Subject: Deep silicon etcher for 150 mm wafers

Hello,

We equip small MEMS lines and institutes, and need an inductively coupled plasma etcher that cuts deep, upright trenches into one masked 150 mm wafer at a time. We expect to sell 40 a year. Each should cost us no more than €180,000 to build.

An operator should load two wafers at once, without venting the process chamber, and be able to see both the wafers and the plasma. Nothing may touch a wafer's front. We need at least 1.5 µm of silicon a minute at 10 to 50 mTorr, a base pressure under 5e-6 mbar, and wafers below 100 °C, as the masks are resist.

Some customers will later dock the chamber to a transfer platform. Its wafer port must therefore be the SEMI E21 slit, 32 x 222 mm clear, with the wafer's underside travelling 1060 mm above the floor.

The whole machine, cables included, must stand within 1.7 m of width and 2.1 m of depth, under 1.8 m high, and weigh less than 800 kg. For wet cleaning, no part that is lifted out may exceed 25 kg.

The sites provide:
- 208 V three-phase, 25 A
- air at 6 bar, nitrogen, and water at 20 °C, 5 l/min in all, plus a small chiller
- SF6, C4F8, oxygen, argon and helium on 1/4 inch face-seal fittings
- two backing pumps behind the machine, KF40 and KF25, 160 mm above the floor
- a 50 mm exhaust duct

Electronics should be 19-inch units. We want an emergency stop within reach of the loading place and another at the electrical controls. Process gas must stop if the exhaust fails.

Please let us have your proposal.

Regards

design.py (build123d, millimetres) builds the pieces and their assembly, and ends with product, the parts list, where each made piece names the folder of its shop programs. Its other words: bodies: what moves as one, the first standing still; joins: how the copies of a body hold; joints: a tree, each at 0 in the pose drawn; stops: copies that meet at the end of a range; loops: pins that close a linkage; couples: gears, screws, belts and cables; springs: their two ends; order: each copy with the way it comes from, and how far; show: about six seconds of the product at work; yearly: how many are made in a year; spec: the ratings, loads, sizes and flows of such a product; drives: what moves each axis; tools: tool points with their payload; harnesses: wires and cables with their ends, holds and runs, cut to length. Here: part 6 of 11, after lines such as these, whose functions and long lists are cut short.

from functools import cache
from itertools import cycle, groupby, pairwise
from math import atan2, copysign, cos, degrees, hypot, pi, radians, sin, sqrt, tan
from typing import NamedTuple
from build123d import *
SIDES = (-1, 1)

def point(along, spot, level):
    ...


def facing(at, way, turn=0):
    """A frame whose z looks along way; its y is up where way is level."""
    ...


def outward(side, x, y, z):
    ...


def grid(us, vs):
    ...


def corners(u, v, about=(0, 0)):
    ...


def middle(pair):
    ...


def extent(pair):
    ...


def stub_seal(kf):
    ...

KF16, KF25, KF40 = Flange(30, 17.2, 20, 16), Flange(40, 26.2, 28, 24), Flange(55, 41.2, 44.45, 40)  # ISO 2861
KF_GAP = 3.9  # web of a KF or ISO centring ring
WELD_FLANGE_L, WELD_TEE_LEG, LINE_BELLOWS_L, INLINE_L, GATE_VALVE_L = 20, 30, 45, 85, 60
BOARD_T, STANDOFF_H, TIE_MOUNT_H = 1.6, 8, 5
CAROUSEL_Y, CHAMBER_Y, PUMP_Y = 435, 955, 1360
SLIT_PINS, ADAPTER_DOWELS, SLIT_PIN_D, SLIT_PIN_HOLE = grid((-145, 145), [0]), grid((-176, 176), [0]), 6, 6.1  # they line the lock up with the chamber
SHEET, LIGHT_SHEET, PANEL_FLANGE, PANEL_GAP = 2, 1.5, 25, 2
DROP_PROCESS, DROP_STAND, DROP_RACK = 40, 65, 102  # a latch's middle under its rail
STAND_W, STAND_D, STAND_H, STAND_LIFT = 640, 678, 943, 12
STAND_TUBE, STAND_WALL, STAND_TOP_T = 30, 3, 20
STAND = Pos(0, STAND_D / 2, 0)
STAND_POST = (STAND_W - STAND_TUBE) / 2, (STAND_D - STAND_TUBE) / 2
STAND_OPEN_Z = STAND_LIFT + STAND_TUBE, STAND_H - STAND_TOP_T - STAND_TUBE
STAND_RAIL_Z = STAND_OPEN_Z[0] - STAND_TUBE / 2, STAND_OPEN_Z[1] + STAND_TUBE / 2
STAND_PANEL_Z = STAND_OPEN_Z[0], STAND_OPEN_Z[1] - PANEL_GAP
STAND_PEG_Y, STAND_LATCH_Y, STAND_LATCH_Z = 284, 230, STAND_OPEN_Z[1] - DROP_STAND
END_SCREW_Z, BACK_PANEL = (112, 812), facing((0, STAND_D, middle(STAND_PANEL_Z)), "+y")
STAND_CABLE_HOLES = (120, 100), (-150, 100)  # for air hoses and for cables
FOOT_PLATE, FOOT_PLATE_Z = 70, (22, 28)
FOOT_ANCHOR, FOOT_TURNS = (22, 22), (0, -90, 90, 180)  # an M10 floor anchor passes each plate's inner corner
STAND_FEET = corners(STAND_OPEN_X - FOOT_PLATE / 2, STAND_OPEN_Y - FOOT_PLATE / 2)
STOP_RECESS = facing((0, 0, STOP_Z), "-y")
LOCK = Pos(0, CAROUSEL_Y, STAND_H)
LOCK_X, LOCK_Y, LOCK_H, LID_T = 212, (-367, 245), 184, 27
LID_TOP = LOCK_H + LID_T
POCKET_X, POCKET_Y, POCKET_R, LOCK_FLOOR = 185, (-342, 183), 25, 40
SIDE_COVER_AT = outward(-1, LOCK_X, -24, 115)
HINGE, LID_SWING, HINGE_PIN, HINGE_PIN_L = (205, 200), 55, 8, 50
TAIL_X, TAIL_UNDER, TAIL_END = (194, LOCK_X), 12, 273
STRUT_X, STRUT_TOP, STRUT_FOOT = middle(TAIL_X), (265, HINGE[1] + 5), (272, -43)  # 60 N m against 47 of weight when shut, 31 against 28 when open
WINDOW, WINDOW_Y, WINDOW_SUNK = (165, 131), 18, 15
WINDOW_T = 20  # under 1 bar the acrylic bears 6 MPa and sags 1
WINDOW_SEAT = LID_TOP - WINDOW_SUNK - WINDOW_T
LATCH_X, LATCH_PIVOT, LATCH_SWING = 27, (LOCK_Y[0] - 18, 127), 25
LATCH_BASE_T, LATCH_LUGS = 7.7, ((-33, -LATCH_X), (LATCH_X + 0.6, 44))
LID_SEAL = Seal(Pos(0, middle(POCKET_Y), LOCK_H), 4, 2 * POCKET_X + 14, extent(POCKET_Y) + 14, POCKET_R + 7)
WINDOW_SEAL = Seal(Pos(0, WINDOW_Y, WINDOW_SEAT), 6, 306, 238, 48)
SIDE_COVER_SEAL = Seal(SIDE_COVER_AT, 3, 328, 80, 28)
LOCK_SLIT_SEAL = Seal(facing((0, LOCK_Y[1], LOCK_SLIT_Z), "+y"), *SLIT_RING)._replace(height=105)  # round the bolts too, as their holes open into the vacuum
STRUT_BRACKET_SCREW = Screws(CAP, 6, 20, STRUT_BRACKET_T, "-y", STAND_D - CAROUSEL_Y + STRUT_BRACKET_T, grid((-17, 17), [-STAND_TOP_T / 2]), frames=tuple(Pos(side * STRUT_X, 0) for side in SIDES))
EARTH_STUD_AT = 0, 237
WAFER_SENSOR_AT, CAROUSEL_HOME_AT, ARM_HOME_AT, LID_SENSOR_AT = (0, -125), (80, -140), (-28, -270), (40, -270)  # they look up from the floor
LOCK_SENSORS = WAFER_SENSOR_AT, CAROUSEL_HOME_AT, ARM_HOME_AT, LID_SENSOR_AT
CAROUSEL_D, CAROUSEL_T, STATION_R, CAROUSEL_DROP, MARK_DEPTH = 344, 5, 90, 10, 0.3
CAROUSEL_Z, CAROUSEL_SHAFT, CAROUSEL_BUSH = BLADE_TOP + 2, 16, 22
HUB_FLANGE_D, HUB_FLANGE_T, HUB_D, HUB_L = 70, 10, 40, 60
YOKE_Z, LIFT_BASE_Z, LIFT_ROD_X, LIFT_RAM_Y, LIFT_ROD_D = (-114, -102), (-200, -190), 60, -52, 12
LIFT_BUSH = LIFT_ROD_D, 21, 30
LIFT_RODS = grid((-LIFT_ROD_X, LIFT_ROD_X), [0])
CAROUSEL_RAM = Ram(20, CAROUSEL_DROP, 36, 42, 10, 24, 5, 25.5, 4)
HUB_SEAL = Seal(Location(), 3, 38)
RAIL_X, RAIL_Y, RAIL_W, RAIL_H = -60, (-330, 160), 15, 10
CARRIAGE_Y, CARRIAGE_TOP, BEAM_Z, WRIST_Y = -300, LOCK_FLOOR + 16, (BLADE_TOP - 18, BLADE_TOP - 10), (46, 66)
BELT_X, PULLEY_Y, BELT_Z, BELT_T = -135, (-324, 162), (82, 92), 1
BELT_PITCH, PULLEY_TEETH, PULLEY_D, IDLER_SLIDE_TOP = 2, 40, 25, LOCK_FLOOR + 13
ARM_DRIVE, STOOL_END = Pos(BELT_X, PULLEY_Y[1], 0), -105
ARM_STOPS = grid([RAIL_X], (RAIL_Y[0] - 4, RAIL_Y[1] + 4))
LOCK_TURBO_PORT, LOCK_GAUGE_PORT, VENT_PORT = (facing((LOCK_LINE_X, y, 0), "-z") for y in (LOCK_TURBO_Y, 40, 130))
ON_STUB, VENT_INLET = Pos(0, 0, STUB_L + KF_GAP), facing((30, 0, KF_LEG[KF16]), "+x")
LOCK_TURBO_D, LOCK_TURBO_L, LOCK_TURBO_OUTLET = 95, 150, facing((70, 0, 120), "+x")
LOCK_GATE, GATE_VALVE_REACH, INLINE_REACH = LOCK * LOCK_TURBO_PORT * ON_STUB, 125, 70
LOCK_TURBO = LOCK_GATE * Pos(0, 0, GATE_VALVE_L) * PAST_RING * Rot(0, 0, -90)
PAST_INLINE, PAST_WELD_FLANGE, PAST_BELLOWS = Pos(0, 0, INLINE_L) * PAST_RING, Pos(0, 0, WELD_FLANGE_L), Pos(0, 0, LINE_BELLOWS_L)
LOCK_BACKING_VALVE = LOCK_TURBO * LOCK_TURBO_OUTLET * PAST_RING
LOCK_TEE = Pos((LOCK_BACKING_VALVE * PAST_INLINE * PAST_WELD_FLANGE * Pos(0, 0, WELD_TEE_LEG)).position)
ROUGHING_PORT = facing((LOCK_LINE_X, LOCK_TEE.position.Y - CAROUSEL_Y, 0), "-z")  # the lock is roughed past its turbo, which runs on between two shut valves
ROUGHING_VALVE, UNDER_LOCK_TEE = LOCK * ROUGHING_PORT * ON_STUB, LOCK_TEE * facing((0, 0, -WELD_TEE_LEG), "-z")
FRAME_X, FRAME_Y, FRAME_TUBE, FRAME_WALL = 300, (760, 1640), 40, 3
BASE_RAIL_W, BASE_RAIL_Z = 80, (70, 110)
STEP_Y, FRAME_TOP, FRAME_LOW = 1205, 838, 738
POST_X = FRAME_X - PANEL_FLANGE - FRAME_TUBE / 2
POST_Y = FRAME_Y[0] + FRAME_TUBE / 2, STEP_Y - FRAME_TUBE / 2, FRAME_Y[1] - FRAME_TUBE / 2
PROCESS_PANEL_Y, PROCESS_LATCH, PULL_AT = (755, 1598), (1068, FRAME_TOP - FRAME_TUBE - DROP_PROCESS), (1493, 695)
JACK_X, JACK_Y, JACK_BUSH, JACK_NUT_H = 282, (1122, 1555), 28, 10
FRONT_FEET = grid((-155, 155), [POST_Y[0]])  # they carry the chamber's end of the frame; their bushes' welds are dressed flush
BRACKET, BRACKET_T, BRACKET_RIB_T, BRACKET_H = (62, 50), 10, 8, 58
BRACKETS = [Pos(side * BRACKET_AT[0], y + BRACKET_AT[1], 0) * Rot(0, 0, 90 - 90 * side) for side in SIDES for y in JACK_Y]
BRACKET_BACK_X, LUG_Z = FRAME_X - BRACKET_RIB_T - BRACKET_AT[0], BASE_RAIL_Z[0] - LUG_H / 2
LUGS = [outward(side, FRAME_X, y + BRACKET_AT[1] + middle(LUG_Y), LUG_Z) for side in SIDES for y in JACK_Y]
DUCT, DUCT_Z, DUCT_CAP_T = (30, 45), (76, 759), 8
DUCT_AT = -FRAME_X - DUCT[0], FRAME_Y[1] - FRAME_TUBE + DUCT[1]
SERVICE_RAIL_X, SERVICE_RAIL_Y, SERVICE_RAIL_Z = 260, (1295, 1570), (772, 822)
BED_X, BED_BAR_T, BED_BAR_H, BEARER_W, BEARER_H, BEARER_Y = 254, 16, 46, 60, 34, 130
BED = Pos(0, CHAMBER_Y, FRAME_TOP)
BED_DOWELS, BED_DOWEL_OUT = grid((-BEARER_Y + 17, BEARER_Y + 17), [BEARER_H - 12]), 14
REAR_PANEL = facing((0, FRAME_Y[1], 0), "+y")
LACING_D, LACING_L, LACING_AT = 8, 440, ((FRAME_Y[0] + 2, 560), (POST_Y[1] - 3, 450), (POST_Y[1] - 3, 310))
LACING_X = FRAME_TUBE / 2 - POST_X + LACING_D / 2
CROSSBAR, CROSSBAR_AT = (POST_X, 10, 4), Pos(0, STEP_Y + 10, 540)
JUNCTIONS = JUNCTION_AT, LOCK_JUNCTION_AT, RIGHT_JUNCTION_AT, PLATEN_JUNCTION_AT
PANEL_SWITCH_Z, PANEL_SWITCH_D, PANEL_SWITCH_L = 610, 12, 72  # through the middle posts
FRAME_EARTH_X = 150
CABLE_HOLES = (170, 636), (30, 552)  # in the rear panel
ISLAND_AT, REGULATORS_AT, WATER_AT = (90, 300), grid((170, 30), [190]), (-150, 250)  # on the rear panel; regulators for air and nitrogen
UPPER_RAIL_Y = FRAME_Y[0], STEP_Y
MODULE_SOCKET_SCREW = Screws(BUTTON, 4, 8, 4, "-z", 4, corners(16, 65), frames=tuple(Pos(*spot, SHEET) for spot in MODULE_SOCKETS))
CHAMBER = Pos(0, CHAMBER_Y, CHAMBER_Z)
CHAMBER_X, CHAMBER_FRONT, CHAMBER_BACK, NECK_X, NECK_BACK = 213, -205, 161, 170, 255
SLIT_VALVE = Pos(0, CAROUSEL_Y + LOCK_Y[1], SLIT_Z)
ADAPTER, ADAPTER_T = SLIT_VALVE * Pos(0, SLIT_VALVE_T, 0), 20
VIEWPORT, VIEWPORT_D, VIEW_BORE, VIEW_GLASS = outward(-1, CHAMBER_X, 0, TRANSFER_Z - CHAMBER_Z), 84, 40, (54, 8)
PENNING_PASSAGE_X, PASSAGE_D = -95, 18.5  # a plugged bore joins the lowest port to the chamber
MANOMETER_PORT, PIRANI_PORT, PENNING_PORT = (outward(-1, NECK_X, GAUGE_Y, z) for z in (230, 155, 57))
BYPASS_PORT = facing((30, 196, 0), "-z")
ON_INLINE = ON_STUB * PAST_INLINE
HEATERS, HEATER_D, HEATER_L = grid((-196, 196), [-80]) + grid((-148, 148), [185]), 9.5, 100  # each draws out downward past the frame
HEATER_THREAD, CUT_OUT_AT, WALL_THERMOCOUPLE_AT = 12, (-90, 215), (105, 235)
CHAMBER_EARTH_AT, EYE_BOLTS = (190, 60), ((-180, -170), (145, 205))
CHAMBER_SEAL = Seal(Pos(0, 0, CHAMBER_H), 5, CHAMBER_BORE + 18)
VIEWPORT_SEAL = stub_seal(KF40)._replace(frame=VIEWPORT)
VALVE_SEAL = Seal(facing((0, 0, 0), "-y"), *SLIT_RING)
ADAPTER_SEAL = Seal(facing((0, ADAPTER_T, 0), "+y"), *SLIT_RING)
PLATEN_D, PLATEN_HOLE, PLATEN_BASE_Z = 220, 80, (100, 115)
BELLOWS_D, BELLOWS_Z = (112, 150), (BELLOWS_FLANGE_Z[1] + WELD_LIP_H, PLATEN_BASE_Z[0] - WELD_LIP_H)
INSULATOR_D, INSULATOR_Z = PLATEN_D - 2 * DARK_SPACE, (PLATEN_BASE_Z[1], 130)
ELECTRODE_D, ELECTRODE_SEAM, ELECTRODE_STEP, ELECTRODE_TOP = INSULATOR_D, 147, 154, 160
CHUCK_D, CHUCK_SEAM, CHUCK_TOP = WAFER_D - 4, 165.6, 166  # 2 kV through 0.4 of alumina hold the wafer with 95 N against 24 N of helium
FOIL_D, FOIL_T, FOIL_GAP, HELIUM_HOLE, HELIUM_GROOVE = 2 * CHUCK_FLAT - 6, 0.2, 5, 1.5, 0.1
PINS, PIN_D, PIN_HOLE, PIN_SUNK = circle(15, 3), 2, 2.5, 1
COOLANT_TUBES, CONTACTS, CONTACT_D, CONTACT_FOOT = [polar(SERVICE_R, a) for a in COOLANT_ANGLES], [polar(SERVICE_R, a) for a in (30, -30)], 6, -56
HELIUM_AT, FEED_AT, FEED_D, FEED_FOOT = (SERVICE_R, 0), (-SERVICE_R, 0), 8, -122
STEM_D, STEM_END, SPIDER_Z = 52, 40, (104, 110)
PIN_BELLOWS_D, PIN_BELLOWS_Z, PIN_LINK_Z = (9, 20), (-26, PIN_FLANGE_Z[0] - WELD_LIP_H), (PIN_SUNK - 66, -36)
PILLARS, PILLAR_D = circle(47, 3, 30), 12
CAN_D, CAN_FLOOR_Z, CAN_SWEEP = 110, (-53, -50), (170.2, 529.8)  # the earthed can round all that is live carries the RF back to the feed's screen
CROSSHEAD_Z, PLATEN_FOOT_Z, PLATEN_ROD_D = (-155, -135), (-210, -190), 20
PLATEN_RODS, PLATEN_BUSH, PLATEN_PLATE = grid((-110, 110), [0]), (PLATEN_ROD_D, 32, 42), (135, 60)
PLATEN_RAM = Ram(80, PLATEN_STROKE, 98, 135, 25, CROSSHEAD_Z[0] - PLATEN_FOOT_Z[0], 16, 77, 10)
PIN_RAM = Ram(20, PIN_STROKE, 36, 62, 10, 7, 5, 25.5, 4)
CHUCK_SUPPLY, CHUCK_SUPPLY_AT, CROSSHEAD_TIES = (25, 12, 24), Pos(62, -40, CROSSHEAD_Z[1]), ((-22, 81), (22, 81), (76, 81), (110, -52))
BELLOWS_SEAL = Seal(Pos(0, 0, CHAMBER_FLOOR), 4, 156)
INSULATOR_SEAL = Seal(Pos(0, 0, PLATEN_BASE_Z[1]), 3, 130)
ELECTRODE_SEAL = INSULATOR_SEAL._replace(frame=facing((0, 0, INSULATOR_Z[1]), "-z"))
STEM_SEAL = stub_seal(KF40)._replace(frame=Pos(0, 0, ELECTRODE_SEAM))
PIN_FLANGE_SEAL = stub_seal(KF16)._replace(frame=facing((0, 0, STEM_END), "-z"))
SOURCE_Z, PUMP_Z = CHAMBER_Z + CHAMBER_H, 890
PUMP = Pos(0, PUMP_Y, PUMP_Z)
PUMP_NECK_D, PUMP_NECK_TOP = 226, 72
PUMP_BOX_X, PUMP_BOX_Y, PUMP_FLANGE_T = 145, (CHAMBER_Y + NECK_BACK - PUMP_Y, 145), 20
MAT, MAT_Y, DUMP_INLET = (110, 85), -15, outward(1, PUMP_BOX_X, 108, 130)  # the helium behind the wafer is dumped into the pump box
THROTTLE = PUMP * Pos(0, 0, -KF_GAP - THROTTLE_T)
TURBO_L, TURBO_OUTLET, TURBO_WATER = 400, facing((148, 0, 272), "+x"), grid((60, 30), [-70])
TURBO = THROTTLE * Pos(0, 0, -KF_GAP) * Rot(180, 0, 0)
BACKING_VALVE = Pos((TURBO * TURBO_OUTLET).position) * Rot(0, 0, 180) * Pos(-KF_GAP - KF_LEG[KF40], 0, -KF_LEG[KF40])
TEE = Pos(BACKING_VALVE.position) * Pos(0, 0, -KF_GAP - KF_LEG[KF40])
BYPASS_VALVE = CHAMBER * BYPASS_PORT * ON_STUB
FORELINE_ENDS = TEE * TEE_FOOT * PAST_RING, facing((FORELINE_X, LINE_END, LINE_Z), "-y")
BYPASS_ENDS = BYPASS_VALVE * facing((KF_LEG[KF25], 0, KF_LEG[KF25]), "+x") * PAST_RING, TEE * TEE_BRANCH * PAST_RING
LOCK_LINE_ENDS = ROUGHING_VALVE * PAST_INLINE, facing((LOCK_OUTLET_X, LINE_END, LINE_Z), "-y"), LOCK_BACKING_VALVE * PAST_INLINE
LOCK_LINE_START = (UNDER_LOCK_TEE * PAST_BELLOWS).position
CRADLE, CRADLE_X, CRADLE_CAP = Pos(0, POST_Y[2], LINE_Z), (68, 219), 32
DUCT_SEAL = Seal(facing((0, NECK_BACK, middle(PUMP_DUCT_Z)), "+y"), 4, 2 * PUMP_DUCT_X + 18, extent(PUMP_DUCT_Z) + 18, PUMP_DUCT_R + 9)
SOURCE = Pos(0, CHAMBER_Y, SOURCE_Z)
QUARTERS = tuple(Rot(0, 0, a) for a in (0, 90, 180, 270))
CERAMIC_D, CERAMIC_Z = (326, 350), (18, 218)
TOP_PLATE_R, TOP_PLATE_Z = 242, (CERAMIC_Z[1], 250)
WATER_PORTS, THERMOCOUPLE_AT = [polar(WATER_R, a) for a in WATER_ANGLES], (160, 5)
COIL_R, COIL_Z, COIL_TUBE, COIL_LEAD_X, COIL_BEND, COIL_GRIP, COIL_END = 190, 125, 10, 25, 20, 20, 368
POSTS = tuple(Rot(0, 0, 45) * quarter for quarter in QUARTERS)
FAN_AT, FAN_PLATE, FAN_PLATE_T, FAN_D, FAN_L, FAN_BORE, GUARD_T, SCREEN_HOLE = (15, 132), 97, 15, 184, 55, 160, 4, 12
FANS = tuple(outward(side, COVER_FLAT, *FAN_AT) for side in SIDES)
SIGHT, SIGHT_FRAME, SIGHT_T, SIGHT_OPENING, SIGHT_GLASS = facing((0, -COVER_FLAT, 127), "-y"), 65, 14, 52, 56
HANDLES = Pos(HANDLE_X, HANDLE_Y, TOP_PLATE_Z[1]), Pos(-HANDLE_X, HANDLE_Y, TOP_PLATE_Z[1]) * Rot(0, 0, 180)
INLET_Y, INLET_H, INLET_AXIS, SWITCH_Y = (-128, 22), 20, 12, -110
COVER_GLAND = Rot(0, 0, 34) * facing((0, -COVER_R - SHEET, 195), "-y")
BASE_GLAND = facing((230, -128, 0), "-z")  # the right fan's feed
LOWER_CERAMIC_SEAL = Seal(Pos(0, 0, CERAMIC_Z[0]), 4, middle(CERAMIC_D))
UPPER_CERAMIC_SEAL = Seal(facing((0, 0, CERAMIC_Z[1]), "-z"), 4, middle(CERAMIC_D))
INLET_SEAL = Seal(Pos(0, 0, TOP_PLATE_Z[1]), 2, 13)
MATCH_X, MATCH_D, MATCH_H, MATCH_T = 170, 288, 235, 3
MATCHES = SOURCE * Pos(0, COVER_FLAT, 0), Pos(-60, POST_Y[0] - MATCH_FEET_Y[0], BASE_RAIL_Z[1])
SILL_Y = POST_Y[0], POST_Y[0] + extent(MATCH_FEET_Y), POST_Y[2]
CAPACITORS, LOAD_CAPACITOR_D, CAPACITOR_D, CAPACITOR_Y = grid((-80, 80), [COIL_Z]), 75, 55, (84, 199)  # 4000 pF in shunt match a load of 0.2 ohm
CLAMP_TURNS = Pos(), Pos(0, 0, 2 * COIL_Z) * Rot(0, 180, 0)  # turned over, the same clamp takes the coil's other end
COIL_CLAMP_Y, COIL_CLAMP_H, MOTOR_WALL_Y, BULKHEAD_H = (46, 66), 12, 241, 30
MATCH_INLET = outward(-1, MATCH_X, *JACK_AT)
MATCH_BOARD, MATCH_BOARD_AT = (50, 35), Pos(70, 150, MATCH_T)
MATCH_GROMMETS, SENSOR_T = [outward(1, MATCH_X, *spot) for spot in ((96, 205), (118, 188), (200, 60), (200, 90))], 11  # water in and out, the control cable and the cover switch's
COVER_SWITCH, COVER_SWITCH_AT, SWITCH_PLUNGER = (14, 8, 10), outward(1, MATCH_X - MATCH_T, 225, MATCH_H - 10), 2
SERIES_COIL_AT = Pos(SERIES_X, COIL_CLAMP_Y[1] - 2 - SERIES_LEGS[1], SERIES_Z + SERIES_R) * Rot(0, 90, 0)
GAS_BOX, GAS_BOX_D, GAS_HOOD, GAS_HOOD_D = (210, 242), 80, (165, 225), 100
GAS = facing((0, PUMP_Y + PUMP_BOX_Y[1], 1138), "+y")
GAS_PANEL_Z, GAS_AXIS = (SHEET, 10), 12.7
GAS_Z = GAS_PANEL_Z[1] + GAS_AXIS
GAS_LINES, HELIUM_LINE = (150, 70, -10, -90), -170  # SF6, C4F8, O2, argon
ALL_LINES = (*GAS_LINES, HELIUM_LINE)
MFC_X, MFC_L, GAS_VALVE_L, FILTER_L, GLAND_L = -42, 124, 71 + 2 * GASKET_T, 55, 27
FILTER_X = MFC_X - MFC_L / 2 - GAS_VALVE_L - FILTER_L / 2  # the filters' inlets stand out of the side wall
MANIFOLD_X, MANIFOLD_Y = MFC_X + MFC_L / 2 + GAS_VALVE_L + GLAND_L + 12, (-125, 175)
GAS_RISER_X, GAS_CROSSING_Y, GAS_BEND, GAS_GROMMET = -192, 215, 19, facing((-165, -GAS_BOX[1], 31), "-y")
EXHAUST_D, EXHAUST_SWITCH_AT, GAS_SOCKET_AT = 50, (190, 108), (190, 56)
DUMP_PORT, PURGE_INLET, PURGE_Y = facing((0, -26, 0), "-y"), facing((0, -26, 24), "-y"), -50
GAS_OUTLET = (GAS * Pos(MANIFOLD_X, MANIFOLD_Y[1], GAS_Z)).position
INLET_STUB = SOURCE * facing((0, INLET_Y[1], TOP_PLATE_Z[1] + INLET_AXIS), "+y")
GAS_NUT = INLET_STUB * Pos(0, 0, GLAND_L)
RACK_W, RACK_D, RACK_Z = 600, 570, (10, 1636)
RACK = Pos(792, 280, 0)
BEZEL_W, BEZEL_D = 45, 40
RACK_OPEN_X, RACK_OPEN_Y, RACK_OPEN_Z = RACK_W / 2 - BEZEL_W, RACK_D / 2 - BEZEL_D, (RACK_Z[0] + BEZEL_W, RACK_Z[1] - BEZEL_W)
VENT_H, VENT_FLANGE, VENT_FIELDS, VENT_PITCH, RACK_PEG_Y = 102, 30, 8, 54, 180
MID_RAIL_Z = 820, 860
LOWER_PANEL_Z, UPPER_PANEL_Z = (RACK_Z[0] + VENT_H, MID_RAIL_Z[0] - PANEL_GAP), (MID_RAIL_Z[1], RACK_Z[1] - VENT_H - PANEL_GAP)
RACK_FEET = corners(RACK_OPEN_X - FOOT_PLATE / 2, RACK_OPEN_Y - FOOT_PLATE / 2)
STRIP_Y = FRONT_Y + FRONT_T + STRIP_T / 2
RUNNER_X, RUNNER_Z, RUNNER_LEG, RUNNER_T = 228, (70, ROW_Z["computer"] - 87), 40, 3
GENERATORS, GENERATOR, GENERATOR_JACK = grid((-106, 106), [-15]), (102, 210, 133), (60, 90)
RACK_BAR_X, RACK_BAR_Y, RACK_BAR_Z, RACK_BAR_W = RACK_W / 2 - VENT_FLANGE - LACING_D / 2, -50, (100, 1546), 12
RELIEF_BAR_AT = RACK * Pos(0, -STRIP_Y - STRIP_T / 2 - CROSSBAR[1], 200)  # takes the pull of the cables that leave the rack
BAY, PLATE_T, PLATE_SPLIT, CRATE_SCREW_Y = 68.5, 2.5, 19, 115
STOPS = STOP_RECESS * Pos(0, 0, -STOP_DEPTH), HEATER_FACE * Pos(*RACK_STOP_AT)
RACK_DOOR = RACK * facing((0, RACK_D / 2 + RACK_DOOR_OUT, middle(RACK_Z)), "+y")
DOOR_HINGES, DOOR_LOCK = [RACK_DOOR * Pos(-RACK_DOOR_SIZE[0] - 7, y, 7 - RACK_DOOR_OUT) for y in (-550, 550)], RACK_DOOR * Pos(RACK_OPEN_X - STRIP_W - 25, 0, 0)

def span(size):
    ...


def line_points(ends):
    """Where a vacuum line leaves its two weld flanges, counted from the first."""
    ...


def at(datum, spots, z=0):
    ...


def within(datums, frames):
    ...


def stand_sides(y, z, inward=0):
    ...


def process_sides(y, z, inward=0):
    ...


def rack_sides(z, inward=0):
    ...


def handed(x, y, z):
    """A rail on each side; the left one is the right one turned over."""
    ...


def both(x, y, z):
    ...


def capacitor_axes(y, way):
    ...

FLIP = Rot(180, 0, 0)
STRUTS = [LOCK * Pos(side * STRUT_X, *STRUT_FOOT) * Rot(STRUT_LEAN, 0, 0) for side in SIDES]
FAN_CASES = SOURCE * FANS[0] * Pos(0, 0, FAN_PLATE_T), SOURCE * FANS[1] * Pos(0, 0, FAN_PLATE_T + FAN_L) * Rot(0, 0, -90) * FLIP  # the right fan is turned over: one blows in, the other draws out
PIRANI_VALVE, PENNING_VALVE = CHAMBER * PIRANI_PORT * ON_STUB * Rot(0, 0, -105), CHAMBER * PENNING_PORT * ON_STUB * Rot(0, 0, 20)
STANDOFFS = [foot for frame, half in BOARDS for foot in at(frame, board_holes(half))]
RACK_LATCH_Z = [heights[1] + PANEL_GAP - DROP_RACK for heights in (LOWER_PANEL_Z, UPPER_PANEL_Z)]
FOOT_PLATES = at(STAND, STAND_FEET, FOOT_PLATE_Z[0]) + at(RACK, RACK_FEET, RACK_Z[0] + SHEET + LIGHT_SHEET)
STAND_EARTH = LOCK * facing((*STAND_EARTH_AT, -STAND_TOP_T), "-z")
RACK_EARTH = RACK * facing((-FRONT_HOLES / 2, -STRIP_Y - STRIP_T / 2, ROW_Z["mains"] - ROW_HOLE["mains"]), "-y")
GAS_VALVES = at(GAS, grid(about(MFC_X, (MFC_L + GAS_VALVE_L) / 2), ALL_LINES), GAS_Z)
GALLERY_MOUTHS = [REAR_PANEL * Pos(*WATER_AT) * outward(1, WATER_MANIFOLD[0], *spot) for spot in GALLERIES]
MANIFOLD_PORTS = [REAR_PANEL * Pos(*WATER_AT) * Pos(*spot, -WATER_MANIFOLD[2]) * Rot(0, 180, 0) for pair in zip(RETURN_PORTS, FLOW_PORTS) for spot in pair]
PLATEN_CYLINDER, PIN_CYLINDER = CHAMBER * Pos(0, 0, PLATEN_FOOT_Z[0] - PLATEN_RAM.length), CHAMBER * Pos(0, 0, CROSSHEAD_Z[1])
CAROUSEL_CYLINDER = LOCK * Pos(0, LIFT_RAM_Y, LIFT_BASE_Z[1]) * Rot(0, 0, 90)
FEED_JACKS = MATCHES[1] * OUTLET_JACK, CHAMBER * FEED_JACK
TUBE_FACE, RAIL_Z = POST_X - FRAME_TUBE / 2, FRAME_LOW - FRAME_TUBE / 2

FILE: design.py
TIE_MOUNTS = {  # the piece that each sticks to; the bundle runs along its frame's y
    **{name: ("Rear rail-2", facing((TUBE_FACE, y, RAIL_Z), "-x")) for name, y in (("coil water", 1440), ("lid water", 1500), ("helium", 1525), ("gas air", 1555))},
    **{name: ("Rear rail-2", facing((POST_X, y, FRAME_LOW - FRAME_TUBE), "-z")) for name, y in (("rear", 1510), ("middle", 1290))},
    **{name: ("Upper rail-2", facing((TUBE_FACE, y, FRAME_TOP - FRAME_TUBE / 2), "-x", 90)) for name, y in (("upper", 1130), ("front", 890))},
    "bearer": ("Bearer-2", facing((-40, CHAMBER_Y + BEARER_Y + 15, FRAME_TOP), "-z", 90)),
    "cross": ("Frame tie-1", facing((0, POST_Y[0], FRAME_TOP - FRAME_TUBE), "-z", 90)),
    **{name: ("Match box-1", MATCHES[0] * facing((MATCH_X, y, z), "+x", lean)) for name, y, z, lean in (("couple", 30, 150, 0), ("switch", 55, 80, 0), ("lid hoses", 170, 190, 45))},
    "gas box": ("Gas box-1", GAS * Pos(182, -60, SHEET)),
    **{name: ("Top plate-1", SOURCE * Pos(*spot, TOP_PLATE_Z[1])) for name, spot in (("lid switch", (60, 140)), ("lid couple", (158, 150)))},
    **{name: ("Stand top-1", LOCK * facing((205, y, -STAND_TOP_T), "-z")) for name, y in (("stand front", -35), ("stand rear", 110))},
    "lift base": ("Carousel lift base-1", LOCK * facing((66, -40, LIFT_BASE_Z[1]), "+z", -90)),
    "lid lead": ("Carousel lift base-1", LOCK * facing((LID_SENSOR_AT[0], -30, LIFT_BASE_Z[0]), "-z")),
    "purge": ("Rear rail-2", facing((TUBE_FACE, 1582, RAIL_Z), "-x")),
}
PORTS = {
    16: [CHAMBER * MANOMETER_PORT, CHAMBER * PIRANI_PORT, LOCK * LOCK_GAUGE_PORT, LOCK * VENT_PORT],
    25: [CHAMBER * PENNING_PORT, CHAMBER * BYPASS_PORT, LOCK * ROUGHING_PORT],
    40: [LOCK * LOCK_TURBO_PORT],
}
ON_RING, BACK_ON_RING = Pos(0, 0, KF_GAP / 2), Pos(0, 0, -KF_GAP / 2)
STUB_RING, INLINE_RING = ON_STUB * BACK_ON_RING, ON_INLINE * BACK_ON_RING
KF_JOINTS = {  # the ring's frame, the flange behind it and the one before it
    16: [
        (PORTS[16][0] * STUB_RING * Rot(0, 0, 180), "Port stub KF16-1", "Manometer port-1"),
        (PORTS[16][1] * STUB_RING * Rot(0, 0, 180), "Port stub KF16-2", "Pirani valve-1"),
        (PORTS[16][1] * INLINE_RING * Rot(0, 0, -110), "Pirani valve-1", "Thermal gauge-1"),
        (PORTS[16][2] * STUB_RING * Rot(0, 0, 180), "Port stub KF16-3", "Thermal gauge-2"),
        (PORTS[16][3] * STUB_RING * Rot(0, 0, 180), "Port stub KF16-4", "Vent valve-1"),
    ],
    25: [
        (PORTS[25][0] * STUB_RING * Rot(0, 0, 90), "Port stub KF25-1", "Cold cathode valve-1"),
        (PORTS[25][0] * INLINE_RING * Rot(0, 0, 130), "Cold cathode valve-1", "Cold cathode gauge-1"),
        (PORTS[25][1] * STUB_RING * Rot(0, 0, 180), "Port stub KF25-2", "Angle valve KF25-1"),
        (BYPASS_ENDS[0] * BACK_ON_RING * Rot(0, 0, 180), "Angle valve KF25-1", "Weld flange KF25-1"),
        (BYPASS_ENDS[1] * BACK_ON_RING * FLIP, "Weld flange KF25-2", "Foreline tee-1"),
        (LOCK_TURBO * LOCK_TURBO_OUTLET * ON_RING, "Lock turbo-1", "Lock line valve-1"),
        (LOCK_LINE_ENDS[2] * BACK_ON_RING * FLIP, "Weld flange KF25-5", "Lock line valve-1"),
        (PORTS[25][2] * STUB_RING, "Port stub KF25-3", "Lock line valve-2"),
        (LOCK_LINE_ENDS[0] * BACK_ON_RING, "Lock line valve-2", "Weld flange KF25-3"),
    ],
    40: [
        (TURBO * TURBO_OUTLET * ON_RING * Rot(0, 0, -90), "Turbo case-1", "Backing valve-1"),
        (BACKING_VALVE * FLIP * ON_RING, "Backing valve-1", "Foreline tee-1"),
        (FORELINE_ENDS[0] * BACK_ON_RING * Rot(0, 0, 180), "Foreline tee-1", "Weld flange KF40-1"),
        (PORTS[40][0] * STUB_RING * Rot(0, 0, 180), "Port stub KF40-1", "Lock gate valve-1"),
        (LOCK_GATE * Pos(0, 0, GATE_VALVE_L) * ON_RING * Rot(0, 0, 180), "Lock gate valve-1", "Lock turbo-1"),
    ],
}

PLACES = {
    # Lock stand
    "Stand post": at(STAND, corners(*STAND_POST), STAND_LIFT),
    "Stand cross rail": [STAND * Pos(0, y, z) for z in STAND_RAIL_Z for y in span(STAND_POST[1])],
    "Stand side rail": [STAND * Pos(x, 0, z) for z in STAND_RAIL_Z for x in span(STAND_POST[0])],
    "Foot plate": [plate * Rot(0, 0, turn) for plate, turn in zip(FOOT_PLATES, cycle(FOOT_TURNS))],
    "Levelling foot": at(STAND, STAND_FEET) + at(RACK, RACK_FEET),
    "Foot nut": within(FOOT_PLATES, [Pos(0, 0, extent(FOOT_PLATE_Z))]),
    "Latch keeper": stand_sides(span(STAND_LATCH_Y), STAND_OPEN_Z[1], PANEL_FLANGE) + process_sides(PROCESS_LATCH[0], FRAME_TOP - FRAME_TUBE, PANEL_FLANGE) + [side for z in RACK_LATCH_Z for side in rack_sides(z + DROP_RACK, PANEL_FLANGE)],
    "Stand top": [LOCK],
    "Front panel": [facing((0, 0, middle(STAND_PANEL_Z)), "-y")],
    "Stand back panel": [BACK_PANEL],
    "Stand side panel": stand_sides([0], middle(STAND_PANEL_Z)),
    "Panel latch": stand_sides(span(STAND_LATCH_Y), STAND_LATCH_Z) + process_sides(*PROCESS_LATCH),
    "Stop recess": [STOP_RECESS],
    "Stop button body": STOPS,
    "Stop button head": STOPS,
    "Stop button nut": within(STOPS, [Pos(0, 0, -PLATE_T - 6)]),
    "Stop button disc": STOPS,
    # Process stand
    "Base rail": handed(FRAME_X - BASE_RAIL_W / 2, FRAME_Y[0], middle(BASE_RAIL_Z)),
    "Front sill": [Pos(0, SILL_Y[0], middle(BASE_RAIL_Z))],
    "Rear sill": [Pos(0, y, middle(BASE_RAIL_Z)) for y in SILL_Y[1:]],
    "Frame post": [post for y in POST_Y[:2] for post in both(POST_X, y, BASE_RAIL_Z[1])],
    "Rear post": both(POST_X, POST_Y[2], BASE_RAIL_Z[1]),
    "Upper rail": [Pos(side * POST_X, middle(UPPER_RAIL_Y), FRAME_TOP - FRAME_TUBE / 2) * Rot(0, 0, 90 - 90 * side) for side in SIDES],
    "Rear rail": [Pos(side * POST_X, STEP_Y, FRAME_LOW - FRAME_TUBE / 2) * Rot(0, 90 + 90 * side, 0) for side in SIDES],
    "Frame tie": [Pos(0, POST_Y[0], FRAME_TOP - FRAME_TUBE / 2), Pos(0, POST_Y[2], FRAME_LOW - FRAME_TUBE / 2)],
    "Lacing bar": [Pos(LACING_X, y, z) for y, z in LACING_AT],
    "Lacing crossbar": [CROSSBAR_AT, RELIEF_BAR_AT],
    "Gap guard": both(POST_X, FRAME_Y[0], BASE_RAIL_Z[1]),
    "Panel switch": process_sides(POST_Y[1], PANEL_SWITCH_Z, LIGHT_SHEET),
    "Tie mount": [frame for _, frame in TIE_MOUNTS.values()],
    "Jack bush": at(Pos(), grid(span(JACK_X), JACK_Y) + FRONT_FEET, BASE_RAIL_Z[0]),
    "Jack screw": at(Pos(), grid(span(JACK_X), JACK_Y), BRACKET_T),
    "Front foot": at(Pos(), FRONT_FEET),
    "Base rail cap": both(FRAME_X - BASE_RAIL_W / 2, FRAME_Y[0], middle(BASE_RAIL_Z)),
    "Anchor lug": LUGS,
    "Bracket base": BRACKETS,
    "Bracket rib": within(BRACKETS, [Pos(0, 0, BRACKET_T)]),
    "Bracket back": [Pos((bracket * Pos(BRACKET_BACK_X - BRACKET_RIB_T / 2, 0, BRACKET_T)).position) for bracket in BRACKETS],
    "Bracket socket": at(Pos(), grid(span(JACK_X), JACK_Y), BRACKET_T),
    "Service duct": [Pos(*DUCT_AT, DUCT_Z[0])],
    "Duct cap": [Pos(*DUCT_AT, DUCT_Z[1]), Pos(*DUCT_AT, DUCT_Z[0]) * FLIP],
    "Duct tab": [Pos(-FRAME_X, POST_Y[2] + 1, FRAME_LOW)],
    "Service rail": both(SERVICE_RAIL_X, SERVICE_RAIL_Y[0], SERVICE_RAIL_Z[0]),
    "Service rail cap": both(SERVICE_RAIL_X, SERVICE_RAIL_Y[0], SERVICE_RAIL_Z[0]),
    "Service rail end": both(SERVICE_RAIL_X, SERVICE_RAIL_Y[1], FRAME_LOW),
    "Service rail leg": both(SERVICE_RAIL_X - 8, SERVICE_RAIL_Y[0] + 60, FRAME_LOW),
    "Left process panel": process_sides(0, 0)[:1],
    "Right process panel": process_sides(0, 0)[1:],
    "Flush pull": process_sides(*PULL_AT),
    "Rear panel": [REAR_PANEL],
    "Large grommet": [*at(REAR_PANEL, CABLE_HOLES, SHEET), GAS * GAS_GROMMET, *at(BACK_PANEL, STAND_CABLE_HOLES)],
    "Module socket": within([REAR_PANEL], MODULE_SOCKET_SCREW.frames),
    "Valve island": at(REAR_PANEL, [ISLAND_AT]),
    "Air regulator": at(REAR_PANEL, REGULATORS_AT),
    "Junction box": JUNCTIONS,
    "Water manifold": at(REAR_PANEL, [WATER_AT]),
    "Manifold plug": GALLERY_MOUTHS,
    "Flow switch": MANIFOLD_PORTS[::2],
    "Bed bar": within([BED], both(BED_X + BED_BAR_T / 2, 0, 0)),
    "Bearer": at(BED, grid([0], span(BEARER_Y))),
    "Bed dowel": [BED * outward(side, BED_X + BED_DOWEL_OUT - HINGE_PIN_L, *spot) for side in SIDES for spot in BED_DOWELS],
    "Pipe cradle": [CRADLE, CRADLE * FLIP],
    # Load lock
    "Lock body": [LOCK],
    "Lock side cover": [LOCK * SIDE_COVER_AT],
    "Lock lid": [LOCK],
    "Lock window": [LOCK * Pos(0, WINDOW_Y, WINDOW_SEAT)],
    "Window frame": [LOCK * Pos(0, WINDOW_Y, WINDOW_SEAT + WINDOW_T)],
    "Hinge bar": [LOCK],

    "Hinge pin": [LOCK * outward(side, LOCK_X - HINGE_PIN_L, *HINGE) for side in SIDES],
    "Earth stud": at(LOCK, [EARTH_STUD_AT], LID_TOP) + [facing((FRAME_EARTH_X, FRAME_Y[1] - FRAME_TUBE, FRAME_LOW - FRAME_TUBE / 2), "-y"), CHAMBER * Pos(*CHAMBER_EARTH_AT) * FLIP, RACK_EARTH, STAND_EARTH],
    "Strut bracket": within([LOCK], STRUT_BRACKET_SCREW.frames),
    "Gas spring tube": STRUTS,
    "Gas spring rod": STRUTS,
    "Strut pin": [LOCK * outward(side, TAIL_X[0], *end) for end in (STRUT_FOOT, STRUT_TOP) for side in SIDES],
    "Lid latch": [LOCK * Pos(0, *LATCH_PIVOT)],
    "Latch bracket": [LOCK],
    "Latch knob": [LOCK * facing((LATCH_LUGS[1][1], *LATCH_PIVOT), "+x")],
    "Latch washer": [LOCK * facing((LATCH_X + 0.05, *LATCH_PIVOT), "+x")],
    "Lid catch": [LOCK],
    "Lid seal": within([LOCK], LID_SEAL.seats()),
    "Window seal": within([LOCK], WINDOW_SEAL.seats()),
    "Side cover seal": within([LOCK], SIDE_COVER_SEAL.seats()),
    # Carousel
    "Carousel": [LOCK * Pos(0, 0, CAROUSEL_Z)],
    "Wafer": [LOCK * Pos(0, -STATION_R, CAROUSEL_Z + CAROUSEL_T - 1), CHAMBER * Pos(0, 0, CHUCK_TOP) * Rot(0, 0, 180)],
    "Carousel shaft": [LOCK],
    "Carousel hub": [LOCK],
    "Carousel bush": [LOCK * Pos(0, 0, -28), LOCK * Pos(0, 0, 16 - HUB_L) * FLIP],
    "Shaft seal": [LOCK * Pos(0, 0, z) for z in (-12, -6)],
    "Carousel guide rod": at(LOCK, LIFT_RODS),
    "Carousel ball bush": at(LOCK, LIFT_RODS, middle(YOKE_Z) - LIFT_BUSH[2] / 2),
    "Carousel yoke": [LOCK],
    "Carousel lift base": [LOCK],
    "Carousel cylinder case": [CAROUSEL_CYLINDER],
    "Carousel cylinder rod": [LOCK * Pos(0, LIFT_RAM_Y, LIFT_BASE_Z[1] + CAROUSEL_DROP)],
    "Lock motor case": [LOCK * Pos(0, 0, YOKE_Z[0]), LOCK * ARM_DRIVE * Pos(0, 0, STOOL_END)],
    "Lock motor shaft": [LOCK * Pos(0, 0, YOKE_Z[0]), LOCK * ARM_DRIVE * Pos(0, 0, STOOL_END)],
    "Lock coupling": [LOCK * Pos(0, 0, YOKE_Z[0] + 22.5), LOCK * ARM_DRIVE * Pos(0, 0, STOOL_END + 22.5)],
    "Optical sensor": within(at(LOCK, LOCK_SENSORS), [FLIP]),
    "Hub seal": within([LOCK, LOCK * ARM_DRIVE], HUB_SEAL.seats()),
    # Transfer arm
    "Arm rail": [LOCK * Pos(RAIL_X, 0, LOCK_FLOOR)],
    "Arm carriage": [LOCK * Pos(RAIL_X, CARRIAGE_Y, LOCK_FLOOR)],
    "Arm stop": at(LOCK, ARM_STOPS, LOCK_FLOOR - 13),
    "Arm riser": [LOCK],
    "Belt clamp": [LOCK],
    "Arm blade": [LOCK],
    "Feedthrough housing": [LOCK * ARM_DRIVE],
    "Feedthrough shaft": [LOCK * ARM_DRIVE],
    "Motor stool": [LOCK * ARM_DRIVE],
    "Drive pulley": [LOCK * ARM_DRIVE * Pos(0, 0, BELT_Z[0])],
    "Idler pulley": [LOCK * Pos(BELT_X, PULLEY_Y[0], BELT_Z[0])],
    "Idler post": [LOCK * Pos(BELT_X, PULLEY_Y[0], IDLER_SLIDE_TOP)],
    "Idler slide": [LOCK],
    "Arm belt": [LOCK * Pos(BELT_X, middle(PULLEY_Y), BELT_Z[0])],
    # Chamber, slit valve and gauges
    "Chamber": [CHAMBER],
    "Left chamber cover": [CHAMBER * Pos(-CHAMBER_X - SHEET / 2, 0)],
    "Right chamber cover": [CHAMBER * Pos(CHAMBER_X + SHEET / 2, 0)],
    "Viewport flange": [CHAMBER * VIEWPORT],
    "Viewport glass": [CHAMBER * VIEWPORT],
    "Viewport washer": [CHAMBER * VIEWPORT * Pos(0, 0, VIEW_GLASS[1])],
    "Cartridge heater": [place * FLIP for place in at(CHAMBER, HEATERS)],
    "Thermal cut-out": [CHAMBER * Pos(*CUT_OUT_AT) * FLIP],
    "Passage plug": [CHAMBER * facing((PENNING_PASSAGE_X, NECK_BACK, PENNING_PORT.position.Z), "+y")],
    "Slit adapter": [ADAPTER],
    "Adapter dowel": [ADAPTER * facing((x, HINGE_PIN_L + 2, z), "-y") for x, z in ADAPTER_DOWELS],
    "Slit valve body": [SLIT_VALVE],
    "Slit valve gate": [SLIT_VALVE],
    "Manometer port": [PORTS[16][0] * ON_STUB],
    "Manometer head": [PORTS[16][0] * ON_STUB],
    "Thermal gauge": [PORTS[16][1] * ON_INLINE, PORTS[16][2] * ON_STUB],
    "Cold cathode gauge": [PORTS[25][0] * ON_INLINE],
    "Pirani valve": [PIRANI_VALVE],
    "Pirani valve cap": [PIRANI_VALVE * Rot(0, 0, 130) * facing((KF16.tube / 2 + 9, 0, INLINE_L / 2), "+x")],
    "Cold cathode valve": [PENNING_VALVE],
    "Cold cathode valve cap": [PENNING_VALVE * facing((34, 0, INLINE_L / 2), "+x")],
    "Chamber seal": within([CHAMBER], CHAMBER_SEAL.seats()),
    "Viewport seal": within([CHAMBER], VIEWPORT_SEAL.seats()),
    "Lock slit seal": within([LOCK], LOCK_SLIT_SEAL.seats()),
    "Slit seal": within([ADAPTER], VALVE_SEAL.seats() + ADAPTER_SEAL.seats()),
    # Platen
    "Bellows flange": [CHAMBER],
    "Platen bellows": [CHAMBER * Pos(0, 0, BELLOWS_Z[0])],
    "Platen base": [CHAMBER],
    "Platen insulator": [CHAMBER * Pos(0, 0, INSULATOR_Z[0])],
    "Platen shield": [CHAMBER],
    "Lower electrode": [CHAMBER],
    "Upper electrode": [CHAMBER],
    "Coolant tube": at(CHAMBER, [*COOLANT_TUBES, HELIUM_AT]),
    "Feed rod": at(CHAMBER, [FEED_AT]),
    "Feed screen": [CHAMBER],
    "RF can": [CHAMBER],
    "RF can floor": [CHAMBER * Pos(0, 0, CAN_FLOOR_Z[0])],
    "RF break": at(CHAMBER, [*COOLANT_TUBES, HELIUM_AT]),
    "Chuck base": [CHAMBER * Pos(0, 0, ELECTRODE_TOP)],
    "Chuck electrode": within([CHAMBER], [Pos(0, 0, CHUCK_SEAM - FOIL_T), Pos(0, 0, CHUCK_SEAM) * FLIP]),
    "Chuck contact": at(CHAMBER, CONTACTS),
    "Chuck supply": [CHAMBER * CHUCK_SUPPLY_AT],
    "Chuck": [CHAMBER * Pos(0, 0, CHUCK_SEAM)],
    "Edge ring": [CHAMBER * Pos(0, 0, ELECTRODE_STEP)],
    "Platen stem": [CHAMBER],
    "Pin flange": [CHAMBER],
    "Pin bellows": [CHAMBER * Pos(0, 0, PIN_BELLOWS_Z[0])],
    "Lift rod": [CHAMBER],
    "Pin spider": [CHAMBER],
    "Spider screw": [CHAMBER * Pos(0, 0, SPIDER_Z[0])],
    "Lift pin": at(CHAMBER, PINS, SPIDER_Z[0] + 1.5),
    "Pin link": [CHAMBER * Pos(0, 0, PIN_LINK_Z[0])],
    "Platen pillar": at(CHAMBER, PILLARS, PLATEN_BASE_Z[0]),
    "Platen guide rod": at(CHAMBER, PLATEN_RODS),
    "Platen ball bush": at(CHAMBER, PLATEN_RODS, CROSSHEAD_Z[1] - PLATEN_BUSH[2]),
    "Crosshead": [CHAMBER],
    "Platen lift base": [CHAMBER],
    "Platen cylinder case": [PLATEN_CYLINDER],
    "Platen cylinder rod": [PLATEN_CYLINDER],
    "Pin cylinder case": [PIN_CYLINDER],
    "Pin cylinder rod": [PIN_CYLINDER * Pos(0, 0, PIN_SUNK)],
    "Cylinder sensor": [PLATEN_CYLINDER * PLATEN_RAM.end_sensors[0], PIN_CYLINDER * PIN_RAM.sensor, CAROUSEL_CYLINDER * CAROUSEL_RAM.sensor, PLATEN_CYLINDER * PLATEN_RAM.end_sensors[1]],
    "Pilot check valve": [PLATEN_CYLINDER * seat * Rot(0, 0, turn) for seat, turn in zip(PLATEN_RAM.ports, (0, 180))],
    "Bellows seal": within([CHAMBER], BELLOWS_SEAL.seats()),
    "Insulator seal": within([CHAMBER], INSULATOR_SEAL.seats() + ELECTRODE_SEAL.seats()),
    "Stem seal": within([CHAMBER], STEM_SEAL.seats()),
    "Pin flange seal": within([CHAMBER], PIN_FLANGE_SEAL.seats()),
    # Pumping
    "Pump box": [PUMP],
    "Heater mat": [PUMP * outward(side, PUMP_BOX_X, MAT_Y, (PUMP_NECK_TOP + SOURCE_Z - PUMP_Z) / 2) for side in SIDES],
    "Dump elbow": [PUMP * DUMP_INLET * Rot(0, 0, 180)],
    "Throttle body": [THROTTLE],
    "Throttle gate": [THROTTLE],
    "Turbo case": [TURBO],
    "Turbo rotor": [TURBO],
    "Centring ring ISO200": [PUMP * FLIP * ON_RING, THROTTLE * FLIP * ON_RING],
    "Centring seal ISO200": [PUMP * FLIP * ON_RING, THROTTLE * FLIP * ON_RING],
    "Outer ring ISO200": [PUMP * FLIP, THROTTLE * FLIP],
    "Backing valve": [BACKING_VALVE],
    "Angle valve KF25": [BYPASS_VALVE],
    "Vent valve": [PORTS[16][3] * ON_STUB * Rot(0, 0, 180)],
    "Lock turbo": [LOCK_TURBO],
    "Lock gate valve": [LOCK_GATE],
    "Lock line valve": [LOCK_BACKING_VALVE, ROUGHING_VALVE],
    "Weld tee": [LOCK_TEE],
    "Line bellows": [BYPASS_ENDS[1] * PAST_WELD_FLANGE, UNDER_LOCK_TEE, LOCK_LINE_ENDS[0] * PAST_WELD_FLANGE],
    "Foreline tee": [TEE],
    "Foreline": [Pos(line_points(FORELINE_ENDS)[0])],
    "Bypass line": [Pos(line_points(BYPASS_ENDS)[0])],
    "Lock line": [Pos(LOCK_LINE_START)],
    "Weld flange KF40": FORELINE_ENDS,
    "Weld flange KF25": BYPASS_ENDS + LOCK_LINE_ENDS,
    "Port stub KF16": PORTS[16],
    "Stub seal KF16": within(PORTS[16], stub_seal(KF16).seats()),
    "Centring ring KF16": [joint[0] for joint in KF_JOINTS[16]],
    "Centring seal KF16": [joint[0] for joint in KF_JOINTS[16]],
    "Clamp jaw KF16": [joint[0] for joint in KF_JOINTS[16]],
    "Clamp nut jaw KF16": [joint[0] for joint in KF_JOINTS[16]],
    "Port stub KF25": PORTS[25],
    "Stub seal KF25": within(PORTS[25], stub_seal(KF25).seats()),
    "Centring ring KF25": [joint[0] for joint in KF_JOINTS[25]],
    "Centring seal KF25": [joint[0] for joint in KF_JOINTS[25]],
    "Clamp jaw KF25": [joint[0] for joint in KF_JOINTS[25]],
    "Clamp nut jaw KF25": [joint[0] for joint in KF_JOINTS[25]],
    "Port stub KF40": PORTS[40],
    "Stub seal KF40": within(PORTS[40], stub_seal(KF40).seats()),
    "Centring ring KF40": [joint[0] for joint in KF_JOINTS[40]],
    "Centring seal KF40": [joint[0] for joint in KF_JOINTS[40]],
    "Clamp jaw KF40": [joint[0] for joint in KF_JOINTS[40]],
    "Clamp nut jaw KF40": [joint[0] for joint in KF_JOINTS[40]],
    "Duct seal": within([CHAMBER], DUCT_SEAL.seats()),
    # Source
    "Source base": [SOURCE],
    "Front flat": [SOURCE],
    "Right flat": [SOURCE * QUARTERS[1]],
    "Rear flat": [SOURCE * QUARTERS[2]],
    "Left flat": [SOURCE * QUARTERS[3]],
    "Cover sheet": within([SOURCE], POSTS[:3]),
    "Gland sheet": [SOURCE * POSTS[3]],
    "Cover gland": [SOURCE * COVER_GLAND, SOURCE * BASE_GLAND],
    "Cover ring": [SOURCE],
    "Ceramic cylinder": [SOURCE * Pos(0, 0, CERAMIC_Z[0])],
    "Top plate": [SOURCE],
    "Water channel lid": [SOURCE * Pos(0, 0, TOP_PLATE_Z[1])],
    "Water elbow": at(SOURCE, WATER_PORTS, TOP_PLATE_Z[1]) + within(at(TURBO, TURBO_WATER, TURBO_L), [Rot(0, 0, 180)]) + MANIFOLD_PORTS[1::2],
    "Thermocouple": at(SOURCE, [THERMOCOUPLE_AT], TOP_PLATE_Z[1]) + [CHAMBER * Pos(*WALL_THERMOCOUPLE_AT) * FLIP * Rot(0, 0, -90)],
    "Showerhead": [SOURCE * Pos(0, 0, TOP_PLATE_Z[0])],
    "Top handle": within([SOURCE], HANDLES),
    "Gas inlet block": [SOURCE * Pos(0, 0, TOP_PLATE_Z[1])],
    "Pressure switch": [SOURCE * Pos(0, SWITCH_Y, TOP_PLATE_Z[1] + INLET_H)],
    "Coil": [SOURCE * Pos(0, 0, COIL_Z)],
    "Coil post": within([SOURCE], POSTS),
    "Coil cap": within([SOURCE], POSTS),
    "Fan plate": within([SOURCE], FANS),
    "Fan case": FAN_CASES,
    "Fan rotor": FAN_CASES,
    "Fan guard": [SOURCE * fan * Pos(0, 0, FAN_PLATE_T + FAN_L) for fan in FANS],
    "Fan guard boss": [SOURCE * fan * Pos(0, 0, FAN_PLATE_T + FAN_L) for fan in FANS],
    "Sight frame": [SOURCE * SIGHT],
    "Sight glass": [SOURCE * SIGHT],
    "Ceramic seal": within([SOURCE], LOWER_CERAMIC_SEAL.seats() + UPPER_CERAMIC_SEAL.seats()),
    "Inlet seal": within([SOURCE], INLET_SEAL.seats()),
    # Matching units: the coil's, then the platen's
    "Match box": MATCHES,
    "Match lid": within(MATCHES, [Pos(0, 0, MATCH_H)]),
    "Capacitor wall": MATCHES,
    "Motor wall": MATCHES,
    "Load capacitor body": capacitor_axes(CAPACITOR_Y[0], "+y")[::2],
    "Load capacitor shaft": capacitor_axes(CAPACITOR_Y[0], "+y")[::2],
    "Capacitor body": capacitor_axes(CAPACITOR_Y[0], "+y")[1::2],
    "Capacitor shaft": capacitor_axes(CAPACITOR_Y[0], "+y")[1::2],
    "Tuning coupling": capacitor_axes(CAPACITOR_Y[1] + 21, "+y"),
    "Tuning motor case": capacitor_axes(MOTOR_WALL_Y, "-y"),
    "Tuning motor shaft": capacitor_axes(MOTOR_WALL_Y, "-y"),
    "Coil clamp": [*MATCHES, MATCHES[0] * CLAMP_TURNS[1]],
    "Series coil clamp": MATCHES[1:],
    "Coil elbow": [SOURCE * facing((x, COIL_END, COIL_Z), "+y") for x in span(COIL_LEAD_X)],
    "Input strap": MATCHES,
    "Earth strap": MATCHES,
    "Outlet plate": MATCHES[1:],
    "Series coil": [MATCHES[1] * SERIES_COIL_AT],
    "RF sensor": within(MATCHES, [MATCH_INLET]),
    "Small grommet": within(MATCHES[:1], MATCH_GROMMETS) + within(MATCHES[1:], MATCH_GROMMETS[2:]),
    "Cover switch": within(MATCHES, [COVER_SWITCH_AT]),
    "RF jack": [*within(MATCHES, [MATCH_INLET]), *FEED_JACKS],
    "RF plug": [MATCHES[0] * MATCH_INLET] + within(at(RACK, GENERATORS, RUNNER_Z[0] + SHEET), [facing(point("y", GENERATOR_JACK, GENERATOR[1]), "+y")]),
    "RF angle plug": [MATCHES[1] * MATCH_INLET] + within(FEED_JACKS, [Rot(0, 0, 180)]),
    "Match board": within(MATCHES, [MATCH_BOARD_AT * Pos(0, 0, STANDOFF_H)]),
    "Standoff": STANDOFFS,
    # Gas box
    "Gas box": [GAS],
    "Gas box door": [GAS],
    "Gas box hood": [GAS * Pos(0, 0, GAS_BOX_D)],
    "Exhaust spigot": [GAS * facing((-GAS_HOOD[0], 0, GAS_BOX_D + GAS_HOOD_D / 2), "-x")],
    "Gas panel": [GAS],
    "Gas manifold": [GAS * Pos(MANIFOLD_X, 0, GAS_PANEL_Z[1])],
    "Face seal stub": [GAS * facing((MANIFOLD_X - 12, y, GAS_Z), "-x") for y in ALL_LINES] + [INLET_STUB],
    "Face seal nut": [GAS_NUT] + [GAS * facing((FILTER_X - FILTER_L / 2, y, GAS_Z), "-x") for y in ALL_LINES],
    "Gas pipe": [Pos(GAS_OUTLET)],
    "Gas valve": GAS_VALVES[:-1],
    "Helium valve": GAS_VALVES[-1:],
    "Purge valve": [GAS * Pos(MANIFOLD_X, PURGE_Y, GAS_PANEL_Z[1] + 25)],
    "Flow controller": at(GAS, grid([MFC_X], GAS_LINES), GAS_PANEL_Z[1]),
    "Helium controller": at(GAS, [(MFC_X, HELIUM_LINE)], GAS_PANEL_Z[1]),
    "Gas filter": at(GAS, grid([FILTER_X], ALL_LINES), GAS_Z),
    "Exhaust switch": [GAS * facing((*EXHAUST_SWITCH_AT, 0), "-z", 180)],
    "Gas box socket": [GAS * facing((*GAS_SOCKET_AT, 0), "-z")],
    # Rack
    "Rack upright": [RACK * Pos(side * RACK_W / 2, y, middle(RACK_Z)) * Rot(0, -90 * side, 0) for y in span(RACK_OPEN_Y + BEZEL_D / 2) for side in SIDES],
    "Rack beam": [RACK * Pos(0, y, z) * Rot(0, turn, 0) for y in span(RACK_OPEN_Y + BEZEL_D / 2) for z, turn in zip(RACK_Z, (0, 180))],
    "Vent rail": rack_sides(RACK_Z[0] + VENT_H / 2) + rack_sides(RACK_Z[1] - VENT_H / 2),
    "Rack mid rail": within([RACK], both((RACK_W - VENT_FLANGE) / 2, 0, middle(MID_RAIL_Z))),
    "Rack roof": [RACK * Pos(0, 0, RACK_Z[1] - SHEET - LIGHT_SHEET)],
    "Rack floor": [RACK * Pos(0, 0, RACK_Z[0] + SHEET)],
    "Rack strip": [RACK * Pos(side * RACK_OPEN_X, y, 0) * Rot(0, 0, 90 - 90 * side) for y in (STRIP_Y, -STRIP_Y) for side in SIDES],
    "Rack lacing bar": within([RACK], both(RACK_BAR_X, RACK_BAR_Y, 0)),
    "Runner": [RACK * Pos(side * RUNNER_X, 0, z - RUNNER_T) * Rot(0, 0, 90 + 90 * side) for z in RUNNER_Z for side in SIDES],
    "Lower rack panel": rack_sides(middle(LOWER_PANEL_Z)),
    "Upper rack panel": rack_sides(middle(UPPER_PANEL_Z)),
    "Rack latch": [side for z in RACK_LATCH_Z for side in rack_sides(z)],
    "Rack door": [RACK_DOOR],
    "Door hinge pin": DOOR_HINGES,
    "Door hinge socket": DOOR_HINGES,
    "Door lock body": [DOOR_LOCK],
    "Door lock knob": [DOOR_LOCK],
    "Door lock cam": [DOOR_LOCK],
    "Generator shelf": [RACK * Pos(0, 0, RUNNER_Z[0])],
    "Coil generator": at(RACK, GENERATORS[:1], RUNNER_Z[0] + SHEET),
    "Platen generator": at(RACK, GENERATORS[1:], RUNNER_Z[0] + SHEET),
